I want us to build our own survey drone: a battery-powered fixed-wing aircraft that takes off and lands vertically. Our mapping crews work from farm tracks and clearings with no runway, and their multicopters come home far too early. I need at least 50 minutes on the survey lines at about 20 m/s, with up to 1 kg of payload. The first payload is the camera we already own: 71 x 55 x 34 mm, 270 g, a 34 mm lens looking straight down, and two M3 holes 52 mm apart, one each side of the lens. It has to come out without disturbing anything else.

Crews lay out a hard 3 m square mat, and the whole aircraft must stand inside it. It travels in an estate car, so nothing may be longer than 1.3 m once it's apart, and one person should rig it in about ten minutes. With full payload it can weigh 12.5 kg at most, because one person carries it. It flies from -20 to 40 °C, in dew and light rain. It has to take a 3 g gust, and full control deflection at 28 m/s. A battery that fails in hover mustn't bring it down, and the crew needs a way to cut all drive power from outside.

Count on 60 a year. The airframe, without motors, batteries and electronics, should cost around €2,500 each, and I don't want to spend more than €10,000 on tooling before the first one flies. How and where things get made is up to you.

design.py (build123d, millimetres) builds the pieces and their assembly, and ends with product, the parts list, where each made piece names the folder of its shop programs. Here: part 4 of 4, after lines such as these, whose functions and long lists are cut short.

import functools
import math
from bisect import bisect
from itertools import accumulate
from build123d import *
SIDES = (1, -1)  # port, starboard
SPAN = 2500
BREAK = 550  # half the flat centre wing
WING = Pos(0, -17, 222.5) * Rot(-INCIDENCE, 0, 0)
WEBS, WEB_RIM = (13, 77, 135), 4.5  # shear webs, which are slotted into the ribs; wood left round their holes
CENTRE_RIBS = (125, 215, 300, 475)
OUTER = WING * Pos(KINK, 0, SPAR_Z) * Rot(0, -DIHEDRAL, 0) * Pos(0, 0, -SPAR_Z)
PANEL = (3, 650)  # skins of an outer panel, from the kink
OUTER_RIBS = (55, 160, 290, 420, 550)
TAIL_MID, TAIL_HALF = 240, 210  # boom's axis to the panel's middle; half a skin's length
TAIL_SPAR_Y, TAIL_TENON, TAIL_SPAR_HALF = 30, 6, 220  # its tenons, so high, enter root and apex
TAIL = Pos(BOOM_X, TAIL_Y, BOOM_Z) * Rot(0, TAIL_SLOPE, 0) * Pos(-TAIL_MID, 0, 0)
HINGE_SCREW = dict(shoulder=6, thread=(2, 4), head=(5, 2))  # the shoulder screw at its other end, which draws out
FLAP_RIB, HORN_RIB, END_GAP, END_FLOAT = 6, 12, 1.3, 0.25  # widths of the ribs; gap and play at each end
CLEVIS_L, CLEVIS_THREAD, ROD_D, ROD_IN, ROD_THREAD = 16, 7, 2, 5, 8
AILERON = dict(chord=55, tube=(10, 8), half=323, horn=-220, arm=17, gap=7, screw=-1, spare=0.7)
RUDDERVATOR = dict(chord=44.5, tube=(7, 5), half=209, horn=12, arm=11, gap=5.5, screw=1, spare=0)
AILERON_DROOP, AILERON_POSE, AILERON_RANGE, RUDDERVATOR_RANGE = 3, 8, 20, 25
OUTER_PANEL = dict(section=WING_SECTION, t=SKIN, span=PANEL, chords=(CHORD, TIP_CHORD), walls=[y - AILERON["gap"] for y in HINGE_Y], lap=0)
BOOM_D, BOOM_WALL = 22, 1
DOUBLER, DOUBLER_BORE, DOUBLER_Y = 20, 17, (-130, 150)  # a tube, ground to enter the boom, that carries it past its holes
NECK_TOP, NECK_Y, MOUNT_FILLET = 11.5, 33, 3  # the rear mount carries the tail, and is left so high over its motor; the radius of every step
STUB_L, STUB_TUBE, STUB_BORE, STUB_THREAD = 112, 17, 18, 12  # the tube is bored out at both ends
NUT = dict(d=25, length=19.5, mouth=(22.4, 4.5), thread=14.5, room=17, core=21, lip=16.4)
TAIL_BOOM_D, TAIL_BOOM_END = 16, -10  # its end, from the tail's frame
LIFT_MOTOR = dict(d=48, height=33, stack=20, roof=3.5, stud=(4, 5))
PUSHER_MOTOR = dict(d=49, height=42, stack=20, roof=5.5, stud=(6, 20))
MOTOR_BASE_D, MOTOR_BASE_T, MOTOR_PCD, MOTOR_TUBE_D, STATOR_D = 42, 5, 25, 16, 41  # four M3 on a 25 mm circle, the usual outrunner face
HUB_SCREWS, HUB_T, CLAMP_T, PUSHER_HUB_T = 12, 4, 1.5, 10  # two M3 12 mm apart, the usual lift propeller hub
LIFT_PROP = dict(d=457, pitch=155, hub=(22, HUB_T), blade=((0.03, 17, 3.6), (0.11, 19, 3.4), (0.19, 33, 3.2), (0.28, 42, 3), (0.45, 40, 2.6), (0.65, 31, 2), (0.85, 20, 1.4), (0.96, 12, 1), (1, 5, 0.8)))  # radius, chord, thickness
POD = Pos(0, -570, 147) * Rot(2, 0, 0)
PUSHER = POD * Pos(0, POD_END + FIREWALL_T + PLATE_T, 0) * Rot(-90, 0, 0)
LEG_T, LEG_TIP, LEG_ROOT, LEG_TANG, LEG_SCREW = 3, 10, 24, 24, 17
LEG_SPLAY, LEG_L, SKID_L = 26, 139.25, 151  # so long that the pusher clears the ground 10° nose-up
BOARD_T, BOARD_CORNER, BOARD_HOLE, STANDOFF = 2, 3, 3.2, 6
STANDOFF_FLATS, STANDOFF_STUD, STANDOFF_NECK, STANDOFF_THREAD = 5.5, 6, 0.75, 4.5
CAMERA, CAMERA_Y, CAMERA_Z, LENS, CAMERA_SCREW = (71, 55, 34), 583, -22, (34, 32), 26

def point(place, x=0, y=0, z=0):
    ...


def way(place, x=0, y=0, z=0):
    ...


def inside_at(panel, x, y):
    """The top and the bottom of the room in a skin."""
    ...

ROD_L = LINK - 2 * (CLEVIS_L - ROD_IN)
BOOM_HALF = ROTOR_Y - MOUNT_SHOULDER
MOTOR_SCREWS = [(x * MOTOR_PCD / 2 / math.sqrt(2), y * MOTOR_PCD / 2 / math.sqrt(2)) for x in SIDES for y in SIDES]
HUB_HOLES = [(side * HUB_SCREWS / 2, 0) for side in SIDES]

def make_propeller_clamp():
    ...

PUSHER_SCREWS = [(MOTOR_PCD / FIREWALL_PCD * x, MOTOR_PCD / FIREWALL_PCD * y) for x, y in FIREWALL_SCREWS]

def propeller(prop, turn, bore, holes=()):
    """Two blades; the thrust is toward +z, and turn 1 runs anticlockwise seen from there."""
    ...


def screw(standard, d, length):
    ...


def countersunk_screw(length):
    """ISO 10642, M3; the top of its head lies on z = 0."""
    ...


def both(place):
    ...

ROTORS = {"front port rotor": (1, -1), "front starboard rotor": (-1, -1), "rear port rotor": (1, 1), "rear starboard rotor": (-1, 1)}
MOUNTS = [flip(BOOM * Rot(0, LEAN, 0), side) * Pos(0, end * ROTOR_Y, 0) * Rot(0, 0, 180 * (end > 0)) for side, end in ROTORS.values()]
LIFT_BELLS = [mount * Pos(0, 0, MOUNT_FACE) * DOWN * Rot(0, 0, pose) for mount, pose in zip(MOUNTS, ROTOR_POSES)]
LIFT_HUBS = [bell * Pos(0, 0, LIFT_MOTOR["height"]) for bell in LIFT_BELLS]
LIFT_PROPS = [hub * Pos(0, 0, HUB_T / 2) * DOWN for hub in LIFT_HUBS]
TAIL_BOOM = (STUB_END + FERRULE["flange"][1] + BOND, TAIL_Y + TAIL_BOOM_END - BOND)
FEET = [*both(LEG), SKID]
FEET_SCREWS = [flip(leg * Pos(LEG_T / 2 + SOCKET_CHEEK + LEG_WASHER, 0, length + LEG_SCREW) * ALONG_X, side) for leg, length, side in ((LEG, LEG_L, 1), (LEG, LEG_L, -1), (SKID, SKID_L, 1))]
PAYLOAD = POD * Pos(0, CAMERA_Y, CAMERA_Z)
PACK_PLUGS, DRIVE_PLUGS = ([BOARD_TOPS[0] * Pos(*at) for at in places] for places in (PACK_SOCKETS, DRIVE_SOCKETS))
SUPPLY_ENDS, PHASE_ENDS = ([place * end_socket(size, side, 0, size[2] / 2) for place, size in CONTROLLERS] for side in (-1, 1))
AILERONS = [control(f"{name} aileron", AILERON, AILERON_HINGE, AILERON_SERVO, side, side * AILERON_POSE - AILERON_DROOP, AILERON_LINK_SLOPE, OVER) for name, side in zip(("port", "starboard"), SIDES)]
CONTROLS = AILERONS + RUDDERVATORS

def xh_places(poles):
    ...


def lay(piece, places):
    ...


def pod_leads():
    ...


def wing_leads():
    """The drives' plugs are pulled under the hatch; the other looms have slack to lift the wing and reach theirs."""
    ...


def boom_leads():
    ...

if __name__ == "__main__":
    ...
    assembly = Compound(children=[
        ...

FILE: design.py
        *lay(countersunk_screw(14), [mount * Pos(*at, NECK_TOP) for mount in MOUNTS[2:] for at in MOTOR_SCREWS]),  # Rear motor screw
        *lay(propeller(LIFT_PROP, -1, LIFT_MOTOR["stud"][0] + 0.1, HUB_HOLES), LIFT_PROPS[::3]),  # Clockwise propeller
        *lay(propeller(LIFT_PROP, 1, LIFT_MOTOR["stud"][0] + 0.1, HUB_HOLES), LIFT_PROPS[1:3]),  # Anticlockwise propeller
        *lay(make_propeller_clamp(), [hub * Pos(0, 0, HUB_T) for hub in LIFT_HUBS]),  # Propeller clamp
        *lay(screw("ISO4762", 3, 10), [hub * Pos(*at, HUB_T + CLAMP_T) for hub in LIFT_HUBS for at in HUB_HOLES]),  # Propeller screw
    ])

    def made(name, material, finish):
        return {"folder": name.lower().replace(" ", "_"), "material": material, "finish": finish}

    def bought(what, material, finish, grams, *threads):
        return {"bought": what, "material": material, "finish": finish, "grams": grams, **({"threads": list(threads)} if threads else {})}

    def thread(male, d, pitch, start, end):
        return {"male": male, "d": d, "pitch": pitch, "from": list(start), "to": list(end)}

    def stock_tube(outside, bore, length):
        return bought(f"carbon fibre tube {outside:g} x {bore:g}, {length:.0f} long", "carbon fibre", "black plastic", round(math.pi / 4 * (outside ** 2 - bore ** 2) * length * 1.55e-3))

    def motor_pieces(name, what, grams, *bell_threads):
        base = [thread(False, 3, 0.5, (*at, 0), (*at, MOTOR_BASE_T)) for at in PUSHER_SCREWS]
        parts = (("base", "aluminium 7075", "black anodised", base), ("stator", "silicon steel", "green paint", ()), ("windings", "copper", "copper", ()), ("bearing", "bearing steel", "steel", ()),
                 ("bell", "aluminium and steel", "black anodised", bell_threads), ("magnets", "neodymium", "nickel", ()), ("circlip", "spring steel", "blackened steel", ()))
        return {f"{name} motor {part}": bought(what, material, finish, g, *threads) for (part, material, finish, threads), g in zip(parts, grams)}

    def each(name, *numbers):
        return [f"{name}-{k}" for k in numbers]

    def run(name, first, count):
        return each(name, *range(first, first + count))

    def put(copies, toward=None, travel=30, **more):
        step = {"put": [copies] if isinstance(copies, str) else copies, **more}
        return {**step, "from": [round(v, 5) for v in toward], "travel": travel} if toward is not None else step

    def group(name, steps, toward, travel):
        return [{"group": name, "steps": steps}, put(f"@{name}", toward, travel)]

    def hinge(name, on, place, axis, span=None):
        return {"name": name, "type": "hinge", "on": on, "moves": name, "at": list(place.position), "axis": list(axis), **({"range": span} if span else {})}

    HANDS, XH_NAMES = ("Port", "Starboard"), {3: "Three-pole", 5: "Five-pole", 10: "Ten-pole"}
    handed = lambda *names: [f"{hand} {name}" for name in names for hand in HANDS]
    BLACK = "#1c1c1e plastic"
    SERVO = "digital thin wing servo 9 mm, steel gears, 7.4 V, 0.75 N m, with {} mm arm"
    pieces = {
        **{n: made(n, "PC", BLACK) for n in ("Hull", "Nose cover", "Hatch", "Rear deck", "Aileron skin", "Ruddervator skin")},
        **{n: made(n, "aluminium 5052-H32", "#1c1c1e paint") for n in ("Centre skin", "Tail skin", *handed("outer skin"))},
        **{n: made(n, "PA12", BLACK) for n in ("Wing saddle", "Wing fairing", "Firewall", "Hatch boss", "Magnet block", "Skid socket", "Arming cup", "Payload frame", "Payload hatch", "Root hardpoint", "Boom hardpoint",
                                               "Pitot holder", "Pitot collar", "Tail apex", "Aileron end rib", "Ruddervator end rib", "Aileron horn rib", "Ruddervator horn rib", "Servo cover", "Pylon", "Front fairing", "Rear fairing",
                                               *handed("leg socket", "root blend", "end rib", "root rib", "tip cap", "tail root", "aileron servo frame", "tail servo frame"))},
        **{n: made(n, "plywood", "birch") for n in (*(f"Former {k}" for k in "ABCDEFG"), *(f"Outer rib {k}" for k in "ABCDE"), "Leg bridge", "Nose arch", "Hatch front bow", "Hatch rear bow", "Sheer frame", "Floor",
                                                    "Centre rib", "Front web", "Middle web", "Rear web", "Outer spar", "Tail rib", "Tail spar")},
        **{n: made(n, "plywood", "black paint") for n in ("Outer rear spar", "Tail rear spar")},
        **{n: made(n, "phenolic laminate", "black plastic") for n in ("Avionics tray", "Aileron horn", "Ruddervator horn")},
        **{n: made(n, "aluminium 6061-T6", "black anodised") for n in ("Motor plate", "Propeller clamp", "Boom sleeve", "Tail ferrule", "Joiner", *handed("boom"))},
        **{n: made(n, "aluminium 6061-T6", "aluminium") for n in ("Main spar", "Boom doubler")},
        **{n: {**made(n, "aluminium 7075-T6", "black anodised"), "threads": [thread(False, 3, 0.5, (-LEG_T / 2, 0, z + LEG_SCREW), (LEG_T / 2, 0, z + LEG_SCREW))]} for n, z in (("Leg", LEG_L), ("Skid", SKID_L))},
        **{n: made(n, "aluminium 7075-T6", "black anodised") for n in ("Front motor mount", "Rear motor mount")},
        "Boom stub": {**made("Boom stub", "aluminium 6061-T6", "black anodised"), "threads": [thread(True, BOOM_D, 1, (0, STUB_L, 0), (0, STUB_L - STUB_THREAD, 0))]},
        "Tail nut": {**made("Tail nut", "aluminium 6061-T6", "red anodised"), "threads": [thread(False, BOOM_D, 1, (0, NUT["mouth"][1], 0), (0, NUT["thread"], 0))]},
        "Thumb knob": made("Thumb knob", "aluminium 6061-T6", "red anodised"),
        "Pushrod": {**made("Pushrod", "stainless steel 304", "stainless steel"), "threads": [thread(True, ROD_D, 0.4, (0, end * ROD_L / 2, 0), (0, end * (ROD_L / 2 - ROD_THREAD), 0)) for end in SIDES]},
        **{n: made(n, "FR4", "green plastic") for n in ("Power board", "Supply board")},
        **{n: {"bought": what} for n, what in (("Hatch magnet", "MAGNET 8x4"), ("Insert M2", "INSERT M2x3"), ("Insert M3", "INSERT M3x6"), ("Insert M4", "INSERT M4x8"), ("Insert M5", "INSERT M5x8"), ("Stub ring", "ORING 20x1.5"))},
        # Screws, studs and plain nuts are set with threadlocker, those that are undone in the field with a nylon patch; neither is drawn
        **{n: {"bought": what, "material": "stainless steel 304", "finish": "stainless steel"} for n, what in (
            ("Leg screw", "ISO7380 M3x8"), ("Leg washer", "ISO7089 M3"), ("Board screw", "ISO7380 M3x6"), ("Standoff nut", "ISO4032 M3"), ("Camera screw", "ISO7380 M3x6"), ("Plate screw", "ISO7380 M3x8"),
            ("Propeller washer", "ISO7089 M6"), ("Propeller nut", "ISO7040 M6"), ("Locating pin", "ISO2338 6x30"), ("Pivot pin", "ISO2338 3x16"), ("Clevis nut", "ISO4032 M2"), ("Thumb stud", "ROD M5x46"),
            ("Motor screw", "ISO4762 M3x8"), ("Front motor screw", "ISO10642 M3x10"), ("Rear motor screw", "ISO10642 M3x14"), ("Pitot screw", "ISO7045 M2x5"))},
        **{n: {"bought": what, "material": "stainless steel 304", "finish": "blackened steel"} for n, what in (
            ("Wing bolt", "ISO7380 M5x25"), ("Payload screw", "ISO7380 M3x8"), ("Panel screw", "ISO4762 M4x10"), ("Servo screw", "ISO7045 M2x6"), ("Boom screw", "ISO7380 M3x4"), ("Stub screw", "ISO7380 M3x5"),
            ("Thumb washer", "DIN137 M5"), ("Fairing screw", "ISO7380 M2.5x8"), ("Propeller screw", "ISO4762 M3x10"))},
        "Hatch screw": {"bought": "ISO7380 M3x12", "material": "brass", "finish": "brass"},
        "Tail boom": stock_tube(TAIL_BOOM_D, 14, TAIL_BOOM[1] - TAIL_BOOM[0]),
        **{f"{n} tube": stock_tube(*s["tube"], 2 * (s["half"] - FLAP_RIB)) for n, s in (("Aileron", AILERON), ("Ruddervator", RUDDERVATOR))},
        **motor_pieces("Lift", "brushless outrunner motor 4120, 400 KV, 25.2 V, 36 A, 50 A for 60 s, 46 N thrust", (18, 82, 62, 2.7, 49, 34, 0.2),
                       *(thread(False, 3, 0.5, (*at, LIFT_MOTOR["height"]), (*at, LIFT_MOTOR["height"] - 5)) for at in HUB_HOLES)),
        **motor_pieces("Pusher", "brushless outrunner motor 4120, 500 KV, 25.2 V, 45 A", (20, 84, 66, 2.7, 70, 38, 0.2), thread(True, 6, 1, (0, 0, PUSHER_MOTOR["height"] + PUSHER_MOTOR["stud"][1]), (0, 0, PUSHER_MOTOR["height"] + 7))),
        "Clockwise propeller": bought("carbon propeller 18 x 6.1 in, clockwise", "carbon fibre", BLACK, 34),
        "Anticlockwise propeller": bought("carbon propeller 18 x 6.1 in, anticlockwise", "carbon fibre", BLACK, 34),
        "Pusher propeller": bought("carbon propeller 12 x 10 in, reverse pitch", "carbon fibre", BLACK, 24),
        "Lift controller": bought("slim brushless speed controller 6S 25.2 V 60 A, with sockets", "aluminium and FR4", "black anodised", 24),
        "Pusher controller": bought("brushless speed controller 6S 25.2 V 60 A, with sockets", "aluminium and FR4", "black anodised", 55),
        **{f"{n} servo{part}": bought(SERVO.format(s["arm"]), material, finish, g) for n, s in (("Aileron", AILERON), ("Tail", RUDDERVATOR))
           for part, material, finish, g in (("", "aluminium", "blue anodised", 15), (" arm", "steel", "blackened steel", 1.5))},
        "Clevis": bought("steel clevis M2", "steel", "blackened steel", 0.8, thread(False, ROD_D, 0.4, (0, CLEVIS_L, 0), (0, CLEVIS_L - CLEVIS_THREAD, 0))),
        "Clevis pin": bought("clevis pin 2 h11 x 4, hardened steel", "hardened steel", "steel", 0.1),
        "Hinge bush": bought("flanged plain bush 3 x 4.5 x 5, flange 7.5, plastic", "filled pa6 with solid lubricant", "dark grey plastic", 0.09),
        "Hinge screw": bought("precision shoulder screw 3 x 6, M2 x 4, stainless", "stainless steel 304", "stainless steel", 0.7, thread(True, 2, 0.4, (0, 0, -HINGE_SCREW["thread"][1]), (0, 0, 0))),
        "Battery pack": bought("lithium-ion battery pack 6S3P 21.6 V 13.5 Ah, 135 A, with charge protection and thermistor", "lithium-ion cells in shrink sleeve", "blue plastic", 1350),
        "Battery strap": {**bought("hook and loop strap 20 x 400, fabric", "fabric", "black fabric", 8), "flexible": True},
        "Autopilot": bought("autopilot with inertial unit, barometer and two supply inputs, 16 outputs, 5 V 2.5 W", "aluminium and FR4", "grey plastic", 60),
        "Satellite receiver": bought("GNSS receiver, 5 V 0.5 W", "ABS and FR4", "black plastic", 30),
        "Compass": bought("three-axis compass module, 5 V 0.02 W", "ABS and FR4", "black plastic", 3),
        "Telemetry radio": bought("telemetry radio 868 MHz with aerial, 5 V 1 W", "ABS and FR4", "black plastic", 26),
        "Control receiver": bought("radio control receiver 2.4 GHz, 5 V 0.3 W", "ABS and FR4", "black plastic", 6),
        "Airspeed sensor": bought("digital airspeed sensor, 5 V 0.02 W", "PPS and FR4", "white plastic", 4),
        "Pitot tube": bought("pitot-static tube 6 mm with flange", "aluminium", "black anodised", 9),
        "Survey camera": bought("survey camera 24 MP with 25 mm lens, 5 V 4 W", "aluminium and glass", "dark grey paint", 270, *(thread(False, 3, 0.5, (side * CAMERA_SCREW, 0, 0), (side * CAMERA_SCREW, 0, 6)) for side in SIDES)),
        "Damper": bought("hollow silicone damping ball 10 x 11, 30 Shore A, for 6 mm holes", "silicone", "blue rubber", 0.5),
        **{n: bought("self-adhesive closed-cell foam sealing tape 6 x 2", "foam", "black rubber", g) for n, g in (("Wing seal", 1.4), ("Hatch seal", 0.5))},
        "Standoff": bought("male-female hexagon standoff M3 x 6 + 6, 5.5 across flats, brass", "brass", "brass", 1.41,
                           thread(True, 3, 0.5, (0, 0, -STANDOFF_NECK), (0, 0, -STANDOFF_STUD)), thread(False, 3, 0.5, (0, 0, STANDOFF), (0, 0, STANDOFF - STANDOFF_THREAD))),
        "Lead grommet": bought("lipped rubber grommet sleeve for an 11 mm hole, bore 7", "rubber", "black rubber", 0.4),
        "Foot cap": bought("flat rubber end cap for bar 10 x 3", "rubber", "black rubber", 0.4),
        **{n: bought(what, "PA6 and brass", finish, g) for n, what, finish, g in (
            ("Pack socket", "XT90 board socket, 90 A, 180 A peak", "yellow plastic", 7), ("Pack plug", "XT90 anti-spark cable plug, 90 A, 180 A peak", "yellow plastic", 8),
            ("Drive socket", "XT60 board socket, 60 A, 130 A peak", "yellow plastic", 4), ("Drive plug", "XT60 cable plug, 60 A, 130 A peak", "yellow plastic", 4),
            ("Controller plug", "XT60I cable plug with signal pin, 60 A", "black plastic", 4), ("Phase plug", "three-pole motor plug with 3.5 mm bullets, 60 A", "black plastic", 4),
            *((f"{name} {half}", f"XH {kind} {half}, {poles} poles, 3 A", "white plastic", poles / 10) for poles, name in XH_NAMES.items() for kind, half in (("board", "socket"), ("cable", "plug"))),
            ("Signal plug", "latching signal plug, 1 A", "white plastic", 0.2),
            ("Arming socket", "XT30 socket, 15 A", "black plastic", 1.5), ("Arming key", "XT30 loop key (arming plug) with grip, 15 A", "black plastic", 2.5),
            ("Boom socket", "D-sub 9W4 socket, 4 high-conductivity poles 60 A and 5 signal poles", "steel", 20), ("Boom plug", "D-sub 9W4 plug, 4 high-conductivity poles 60 A and 5 signal poles", "steel", 17),
            ("Joint socket", "blind-mate socket, 3 poles, 3 A", "green plastic", 1), ("Joint plug", "blind-mate plug, 3 poles, 3 A", "green plastic", 1),
            ("Tail socket", "round socket, 3 poles, 3 A", "black plastic", 3), ("Tail plug", "round plug, 3 poles, 3 A", "black plastic", 2))},
    }

    bodies, joints, loops, drives, joins = {"airframe": []}, [], [], [], []
    glue = lambda one, *others: joins.extend([one, other, "glue"] for other in others)
    press = lambda one, *others: joins.extend([one, other, "press"] for other in others)
    tape = glue  # electronics stand on double-sided foam or thermal tape, and peel off
    heat_set = press  # knurled inserts are melted in
    plugged = press  # plugs are held by their sprung contacts, and pull out

    # ---- Rotors
    propellers = ("Clockwise propeller-1", "Anticlockwise propeller-1", "Anticlockwise propeller-2", "Clockwise propeller-2")
    turning = lambda name, k: [f"{name} motor {part}-{k}" for part in ("bell", "magnets", "circlip")]
    whole_motor = lambda name, k: [*(f"{name} motor {part}-{k}" for part in ("base", "stator", "windings")), *run(f"{name} motor bearing", 2 * k - 1, 2), *turning(name, k)]
    for k, (name, bell) in enumerate(zip(ROTORS, LIFT_BELLS), 1):
        bodies[name] = [*turning("Lift", k), propellers[k - 1], f"Propeller clamp-{k}", *run("Propeller screw", 2 * k - 1, 2)]
        joints.append(hinge(name, "airframe", bell, way(bell, z=-1)))
        drives.append({"joint": name, "by": [f"Lift motor stator-{k}", f"Lift motor bell-{k}"], "rated": 0.85, "peak": 1.15, "speed": 7000 * 6})
    bodies["pusher"] = [*turning("Pusher", 1), "Pusher propeller-1", "Propeller washer-1", "Propeller nut-1"]
    joints.append(hinge("pusher", "airframe", PUSHER, way(PUSHER, z=-1)))
    drives.append({"joint": "pusher", "by": ["Pusher motor stator-1", "Pusher motor bell-1"], "rated": 0.6, "peak": 0.85, "speed": 10000 * 6})

    def controller(name, k, toward):
        """A speed controller is plugged to its leads, and then taped in."""
        plugs = [f"Controller plug-{k}", f"Phase plug-{k}"]
        plugged(name, *plugs)
        return group(f"controller {k}", [put(name), *(put(plug, way(at[k - 1], z=1), 15) for plug, at in zip(plugs, (SUPPLY_ENDS, PHASE_ENDS)))], toward, 30)

    # ---- Control surfaces: servo arm, pushrod and surface make a parallelogram. With its hinge screw drawn, a surface swings clear and slides off its dowel
    surface_steps, servo_steps = [], []
    for k, c in enumerate(CONTROLS, 1):
        name, n, axis, wing = c["name"], 2 - k % 2, c["axis"], c["surface"] is AILERON
        kind, servo = ("Aileron", "Aileron servo") if wing else ("Ruddervator", "Tail servo")
        pose, reach = (SIDES[n - 1] * AILERON_POSE, AILERON_RANGE) if wing else (0, RUDDERVATOR_RANGE)
        pair = lambda piece: run(piece, 2 * k - 1, 2)
        flap, tube, ribs, lever, frame = f"{kind} skin-{n}", f"{kind} tube-{n}", run(f"{kind} end rib", 2 * n - 1, 2), f"{kind} horn-{n}", f"{HANDS[n - 1]} {servo.lower()} frame-1"
        backing, dowel, nut = f"{kind} horn rib-{n}", f"Pivot pin-{k}", f"Insert M2-{8 + k}"
        bodies[name] = [flap, tube, *ribs, backing, lever, dowel, nut, f"Hinge screw-{k}"]
        bodies[f"{name} servo"] = [f"{servo} arm-{n}"]
        bodies[f"{name} rod"] = [f"Pushrod-{k}", *pair("Clevis"), *pair("Clevis nut"), *pair("Clevis pin")]
        span = [-reach - pose, reach - pose]
        joints += [hinge(f"{name} servo", "airframe", c["arm"], axis, span), hinge(f"{name} rod", f"{name} servo", c["clevises"][0], axis, [-span[1], -span[0]]), hinge(name, "airframe", c["horn"], axis, span)]
        loops.append({"between": [f"{name} rod", name], "at": list(c["clevises"][1].position), "axis": list(axis)})
        drives.append({"joint": f"{name} servo", "by": [f"{servo}-{n}", f"{servo} arm-{n}"], "rated": 0.25, "peak": 0.75, "speed": 500})
        glue(flap, tube, *ribs, backing, lever)  # the skin's two trailing edges are also bonded to each other
        glue(backing, tube, lever)
        glue(tube, *ribs)
        press(ribs[not wing], dowel)
        heat_set(ribs[wing], nut)
        for clevis, link in zip(pair("Clevis"), pair("Clevis pin")):
            press(clevis, link)  # a spring clevis: its pin is fast in one leaf and snaps into the other
        heat_set(frame, *pair("Insert M2"))
        out, outboard = way(c["servo"], z=1), way(c["ends"][0], x=1)
        surface_steps.append([*group(name, [put(tube), put(backing, way(c["horn"], y=1)), put(ribs[0], outboard), put(ribs[1], -outboard), put(flap, axis, 2 * c["surface"]["half"] + 20), put(lever, way(c["horn"], z=1)),
                                            put(dowel, way(c["pinned"], x=1)), put(nut, way(c["screwed"], x=1))], outboard, 30)])
        servo_steps.append([put(f"Hinge screw-{k}", way(c["screwed"], x=1), 60), *group(f"{name} frame", [put(frame), put(pair("Insert M2"), out)], out, 30), put([f"{servo}-{n}", f"{servo} arm-{n}"], out),
                            put(f"Servo cover-{k}", out), put(pair("Servo screw"), out),
                            *group(f"{name} rod", [put(f"Pushrod-{k}"), *(put(end, way(at, y=-1)) for piece in ("Clevis nut", "Clevis") for end, at in zip(pair(piece), c["clevises"]))], out, 30), put(pair("Clevis pin"), axis, 10)])

    def bushed(name, k, end):
        """The step that presses the bush of control k into that piece, at the outboard (0) or the inboard (1) end."""
        bush = f"Hinge bush-{2 * k - 1 + end}"
        press(name, bush)
        return put(bush, way(CONTROLS[k - 1]["ends"][end], x=-1), 15)

    # ---- Pod
    up, aft, UP = way(POD, z=1), way(POD, y=1), Vector(0, 0, 1)
    formers, sockets = [f"Former {k}-1" for k in "ABCDEFG"], [*(f"{n}-1" for n in handed("leg socket")), "Skid socket-1"]
    glue("Hull-1", *formers, *sockets, "Sheer frame-1", "Nose cover-1", "Wing saddle-1", "Firewall-1", "Rear deck-1", "Arming cup-1", "Payload frame-1")
    glue("Sheer frame-1", *formers, "Nose arch-1", "Nose cover-1", "Rear deck-1", "Wing saddle-1", "Avionics tray-1", *each("Hatch magnet", 1, 2))
    glue("Floor-1", *formers[:4], "Payload frame-1")
    glue("Former C-1", *sockets[:2])
    glue("Former G-1", sockets[2])

    glue("Leg bridge-1", "Former C-1", "Floor-1", "Hull-1", "Sheer frame-1")
    on_deck = ["Satellite receiver-1", "Control receiver-1", "Airspeed sensor-1"]
    tape("Floor-1", "Telemetry radio-1")
    tape("Sheer frame-1", *on_deck, "Pusher controller-1")
    glue("Nose cover-1", "Nose arch-1")
    glue("Rear deck-1", "Wing saddle-1", "Firewall-1")
    glue("Hatch-1", "Hatch front bow-1", "Hatch rear bow-1", "Hatch boss-1")
    tape("Avionics tray-2", "Autopilot-1")
    glue("Wing saddle-1", "Wing seal-1", "Hatch seal-1")
    glue("Arming cup-1", "Arming socket-1")
    heat_set("Wing saddle-1", "Insert M3-1", *run("Insert M5", 1, 4))
    heat_set("Firewall-1", *run("Insert M3", 2, 4))
    heat_set("Payload frame-1", *run("Insert M3", 6, 4))
    plugged("Arming socket-1", "Arming key-1")
    plugged("Autopilot-1", *run("Signal plug", 1, 9))
    plugged("Survey camera-1", "Signal plug-10")
    press("Motor plate-1", "Lead grommet-1")
    for k in (1, 2):
        glue(f"Magnet block-{k}", "Hatch front bow-1", f"Hatch magnet-{k + 2}")
        press(f"Avionics tray-{k}", *run("Damper", 1, 4))
        joins += [[f"Hatch magnet-{k}", f"Hatch magnet-{k + 2}", "magnet"], *([f"Battery strap-{k}", other, "tie"] for other in ("Floor-1", *each("Battery pack", 1, 2)))]  # the straps close by hook and loop
    board_steps, small = [], [name + " {}-" + str(k) for poles, name in XH_NAMES.items() for k in range(1, len(xh_places(poles)) + 1)]
    on_power = [small[0], small[3]]
    large = [f"{kind} {{}}-{k}" for kind, places in (("Pack", PACK_PLUGS), ("Drive", DRIVE_PLUGS)) for k in range(1, len(places) + 1)]
    for k, (board, names) in enumerate((("Power board-1", on_power + large), ("Supply board-1", [name for name in small if name not in on_power]))):
        for name in names:
            joins.append([board, name.format("socket"), "solder"])
            plugged(name.format("socket"), name.format("plug"))
        board_steps += [*group(board[:-2].lower(), [put(board), put([name.format("socket") for name in names], up)], up, 60), put(run("Board screw", 4 * k + 1, 4), up, 50)]
    blades = [*each("Leg", 1, 2), "Skid-1"]
    for leg, cap in zip(blades, run("Foot cap", 1, 3)):
        press(leg, cap)  # the cap is stretched on
    order = [put("Hull-1"), *(put(socket, way(at, z=1), 70) for socket, at in zip(sockets, FEET)), put(formers, up, 80),
             *group("arming cup", [put("Arming cup-1"), put("Arming socket-1", -up, 40)], up, 50), *group("payload frame", [put("Payload frame-1"), put(run("Insert M3", 6, 4), -up)], up, 70),
             *(step for k, (leg, at, screw_at) in enumerate(zip(blades, FEET, FEET_SCREWS), 1) for step in (put(leg, way(at, z=-1), 45), put(f"Foot cap-{k}", way(at, z=-1)), *(put(f"Leg {part}-{k}", way(screw_at, z=1), 45) for part in ("washer", "screw")))),
             *group("floor", [put("Floor-1"), put(run("Standoff", 1, 8), up), put(run("Standoff nut", 1, 8), -up), put("Telemetry radio-1", up)], up, 60), put("Leg bridge-1", up, 40),
             *group("sheer frame", [put("Sheer frame-1"), put(each("Hatch magnet", 1, 2), up), put("Avionics tray-1", -up), put(run("Damper", 1, 4), up), put("Avionics tray-2", up), put(on_deck, up),
                                    *controller("Pusher controller-1", 5, up)], up, 30),
             *board_steps, put([*(name.format("plug") for name in small), "Drive plug-3"], up, 40), put("Autopilot-1", up), put(run("Signal plug", 1, 8), -aft, 15), put("Signal plug-9", aft, 15),
             *group("firewall", [put("Firewall-1"), put(run("Insert M3", 2, 4), aft)], aft, 30), put("Nose arch-1", up), put("Nose cover-1", up, 70),
             *group("saddle", [put("Wing saddle-1"), put(run("Insert M5", 1, 4), UP, 40), put("Insert M3-1", up), put(["Wing seal-1", "Hatch seal-1"], up, 80)], up, 70), put("Rear deck-1", up, 70),
             *group("pusher motor", [put("Motor plate-1"), put("Lead grommet-1", -aft), put(whole_motor("Pusher", 1), aft), put(run("Motor screw", 1, 4), -aft)], aft, 30), put(run("Plate screw", 1, 4), aft, 70)]

    # ---- Centre wing. The webs' slots set the ribs; the skin is sprung open round the frame, and then bonded along its lap
    rise, ahead, webs, frame_steps, end_steps = way(WING, z=1), way(WING, y=-1), [f"{name} web-1" for name in ("Front", "Middle", "Rear")], [], []
    for k, (side, hand) in enumerate(zip(SIDES, HANDS), 1):
        out, ribs = Vector(side, 0, 0), each("Centre rib", *range(k, 2 * len(CENTRE_RIBS) + 1, 2))
        root, boom, end = f"Root hardpoint-{k}", f"Boom hardpoint-{k}", f"{hand} end rib-1"
        row = [root, ribs[0], *["Pitot holder-1"] * (side > 0), *ribs[1:3], boom, ribs[3]]
        for one in ("Main spar-1", "Centre skin-1"):
            glue(one, *row, end)
        for one in webs:
            glue(one, *(r for r in row if r != "Pitot holder-1" or one == webs[0]))
        glue(boom, f"Boom socket-{k}")
        glue(end, f"Joint socket-{k}")
        glue("Centre skin-1", f"{hand} root blend-1")
        heat_set(boom, *each("Insert M5", 4 + k, 6 + k))
        frame_steps += [put(row, out, BREAK + 30)]
        end_steps += [put(end, out), put([f"Boom socket-{k}", *each("Insert M5", 4 + k, 6 + k)], -UP), put(f"Joint socket-{k}", out), put(f"{hand} root blend-1", ahead, 40)]
    glue("Centre skin-1", *webs, "Pitot collar-1")
    tape("Port end rib-1", "Compass-1")
    heat_set("Pitot collar-1", *run("Insert M2", 13, 4))
    order += [*group("centre wing", [put("Main spar-1"), *frame_steps, put(webs, rise), put("Centre skin-1", (1, 0, 0), 2 * BREAK + 20), *end_steps, put("Compass-1", (1, 0, 0)), put("Pitot collar-1", ahead),
                                     put(run("Insert M2", 13, 4), ahead), put("Pitot tube-1", ahead, 40), put(run("Pitot screw", 1, 4), ahead)], UP, 60),
              put("Wing fairing-1", UP, 50), put(run("Wing bolt", 1, 4), UP, 50), put(each("Drive plug", 1, 2), path=[list(up * 12), list(-aft * 30), list(up * 90)])]

    # ---- Booms; sleeves and plugs are bonded while the boom is mated to its wing, so that they line up
    for k, (side, hand) in enumerate(zip(SIDES, HANDS), 1):
        tube, sleeves, mounts = f"{hand} boom-1", each("Boom sleeve", k, k + 2), (f"Front motor mount-{k}", f"Rear motor mount-{k}")
        glue(tube, f"Boom doubler-{k}", f"Pylon-{k}", *sleeves, *mounts)
        glue(f"Boom doubler-{k}", *sleeves)
        glue(f"Pylon-{k}", f"Boom plug-{k}")
        glue(f"Boom stub-{k}", mounts[1], f"Tail socket-{k}")
        top = way(MOUNTS[k - 1], z=1)
        steps = [put(tube), put(f"Boom doubler-{k}", (0, 1, 0), BOOM_HALF - DOUBLER_Y[0] + 10), put(sleeves, -UP, 40), put(f"Pylon-{k}", UP), put(f"Boom plug-{k}", UP), put(mounts[0], (0, -1, 0), 40), put(mounts[1], (0, 1, 0), 40),
                 put(f"Boom stub-{k}", (0, 1, 0)), put(f"Tail socket-{k}", (0, 1, 0), 40), put(f"Stub ring-{k}", (0, 1, 0)), put([*each("Boom screw", k, k + 2), f"Stub screw-{k}"], -top)]
        for m, mount, end in zip((k, k + 2), mounts, ("Front", "Rear")):
            tape(mount, f"Lift controller-{m}")
            steps += [*controller(f"Lift controller-{m}", m, -top), put(whole_motor("Lift", m), -top), put(run(f"{end} motor screw", 4 * k - 3, 4), top), put(f"{end} fairing-{k}", top, 40), put(run("Fairing screw", 4 * m - 3, 4), top)]
        order += group(f"{hand.lower()} boom", steps, -UP, 40)
        for m in (k, k + 2):
            glue(f"Thumb knob-{m}", f"Thumb stud-{m}")  # knob, stud and washer are made up first, and go in as one thumb screw
        order += [put(each("Thumb stud", k, k + 2), -UP, 60), put(each("Thumb washer", k, k + 2), -UP), put(each("Thumb knob", k, k + 2), -UP)]

    # ---- Tail; ferrules, plugs and tubes are bonded in line on the aircraft, and the tail then comes off by its two nuts
    steps = [put("Tail apex-1")]
    for k, (side, hand, panel) in enumerate(zip(SIDES, HANDS, both(TAIL)), 1):
        out, top, ribs, root, cover = way(panel, x=side), way(panel, z=1), run("Tail rib", 4 * k - 3, 4), f"{hand} tail root-1", f"Tail skin-{k}"
        for one in (f"Tail spar-{k}", cover):
            glue(one, *ribs, root, "Tail apex-1")
        glue(cover, f"Tail spar-{k}", f"Tail rear spar-{k}", f"{hand} tail servo frame-1")
        glue(f"Tail rear spar-{k}", *ribs)
        glue(f"Tail boom-{k}", root, f"Tail ferrule-{k}")
        glue(f"Tail ferrule-{k}", f"Tail plug-{k}")
        steps += [bushed("Tail apex-1", k + 2, 1), put(f"Tail spar-{k}", out), put(ribs, -top), put(f"Tail rear spar-{k}", (0, 1, 0)), put(cover, out, 2 * TAIL_SPAR_HALF), *surface_steps[k + 1],
                  *group(f"{hand.lower()} tail root", [put(root), bushed(root, k + 2, 0)], out, 30), *servo_steps[k + 1]]
        order += [*group(f"{hand.lower()} ferrule", [put(f"Tail ferrule-{k}"), put(f"Tail plug-{k}", (0, -1, 0))], (0, 1, 0), 40), put(f"Tail nut-{k}", (0, 1, 0), 60), put(f"Tail boom-{k}", (0, 1, 0), 45)]
    order += group("tail", steps, (0, 1, 0), 90)

    # ---- Outer panels; pin and plug are bonded while the panel is mated to its wing
    for k, (side, hand, panel) in enumerate(zip(SIDES, HANDS, both(OUTER)), 1):
        out, top, inward, along = way(panel, x=side), way(panel, z=1), Vector(-side, 0, 0), side * AILERONS[k - 1]["axis"]
        ribs, root, tip, cover, spar = [f"Outer rib {letter}-{k}" for letter in "ABCDE"], f"{hand} root rib-1", f"{hand} tip cap-1", f"{hand} outer skin-1", f"Outer spar-{k}"
        glue(cover, *ribs, root, tip, spar, f"Outer rear spar-{k}", f"{hand} aileron servo frame-1")
        glue(f"Joiner-{k}", root, *ribs[:2])
        glue(spar, root, *ribs)
        glue(root, f"Locating pin-{k}", f"Joint plug-{k}")
        heat_set(root, f"Insert M4-{k}")
        order += [*group(f"{hand.lower()} panel", [put(f"Joiner-{k}"), put(root, out, 230), bushed(root, k, 1), put(f"Insert M4-{k}", -rise), put([f"Locating pin-{k}", f"Joint plug-{k}"], inward), put(ribs[:2], out, 170),
                                                   put(spar, top), put(ribs[2:], -top), put(f"Outer rear spar-{k}", top), put(cover, out, PANEL[1]), *surface_steps[k - 1], *group(f"{hand.lower()} tip", [put(tip), bushed(tip, k, 0)], along, 30),
                                                   *servo_steps[k - 1]], -inward, 140), put(f"Panel screw-{k}", -rise)]

    # ---- Payload, packs, hatch, and the propellers last
    order += [*group("payload", [put("Payload hatch-1"), put("Survey camera-1", up, 45), put(each("Camera screw", 1, 2), -up, 50), put("Signal plug-10", up)], -up, 80), put(run("Payload screw", 1, 4), -up),
              put("Battery pack-1", up, 130), put("Battery pack-2", up, 130), put(each("Battery strap", 1, 2), in_place="tied"), put(each("Pack plug", 1, 2), up, 90),
              *group("hatch", [put("Hatch-1"), put(["Hatch front bow-1", "Hatch rear bow-1", "Hatch boss-1"], -up, 90), put(each("Magnet block", 1, 2), -up), put(each("Hatch magnet", 3, 4), -up)], up, 90), put("Hatch screw-1", up),
              put("Pusher propeller-1", aft), put("Propeller washer-1", aft), put("Propeller nut-1", aft)]
    for k, hub in enumerate(LIFT_HUBS, 1):
        order += [put(copies, way(hub, z=1)) for copies in (propellers[k - 1], f"Propeller clamp-{k}", run("Propeller screw", 2 * k - 1, 2))]
    order.append(put("Arming key-1", -up))

    lift = lambda turns: {name: 360 * turns * side * end for name, (side, end) in ROTORS.items()}
    steer = lambda roll, port, other: {"port aileron servo": roll - AILERON_POSE, "starboard aileron servo": AILERON_POSE - roll, "port ruddervator servo": port, "starboard ruddervator servo": other}
    product = {
        "name": "Fixed-wing VTOL drone", "yearly": 60, "pieces": pieces, "bodies": bodies, "joins": joins, "joints": joints, "loops": loops, "drives": drives,
        "tools": [{"on": "Payload hatch-1", "at": list(PAYLOAD.position), "payload_kg": 1}], "balances": True,
        "cables": [*pod_leads(), *wing_leads(), *boom_leads()], "order": order,
        "show": [{"move": steer(-AILERON_RANGE, RUDDERVATOR_RANGE, RUDDERVATOR_RANGE), "seconds": 0.8},
                 {"move": {**lift(4), **steer(0, 0, 0)}, "seconds": 1.6, "steady": True},
                 {"move": {**lift(7), "pusher": -1440, **steer(0, -RUDDERVATOR_RANGE, -RUDDERVATOR_RANGE)}, "seconds": 1.4, "steady": True},
                 {"move": {"pusher": -2880, **steer(AILERON_RANGE, RUDDERVATOR_RANGE, -RUDDERVATOR_RANGE)}, "seconds": 1.2, "steady": True},
                 {"move": {"pusher": -4320, **steer(AILERON_POSE, 0, 0)}, "seconds": 1.2, "steady": True}],
        "spec": {"size": [SPAN, None, None], "volts": 21.6, "grams": 9500,
                 "loads": [*({"on": f"{end} motor mount-1", "newtons": 46, "way": list(way(at, z=1)), "at": list(at.position)} for end, at in zip(("Front", "Rear"), MOUNTS[::2])),  # full thrust; starboard mirrors port
                           {"on": "Motor plate-1", "newtons": 25, "way": list(-aft)},
                           {"on": "Port tail root-1", "newtons": 27, "way": [0, 0, -1], "at": list(point(TAIL, TAIL_MID))},  # full ruddervator at 28 m/s
                           {"on": "Port outer skin-1", "newtons": 60, "way": [0, 0, 1], "at": list(point(OUTER, OUTER_RIBS[2], WEBS[0], inside_at(OUTER_PANEL, OUTER_RIBS[2], WEBS[0])[0]))}]},  # a gust of 3 g
    }
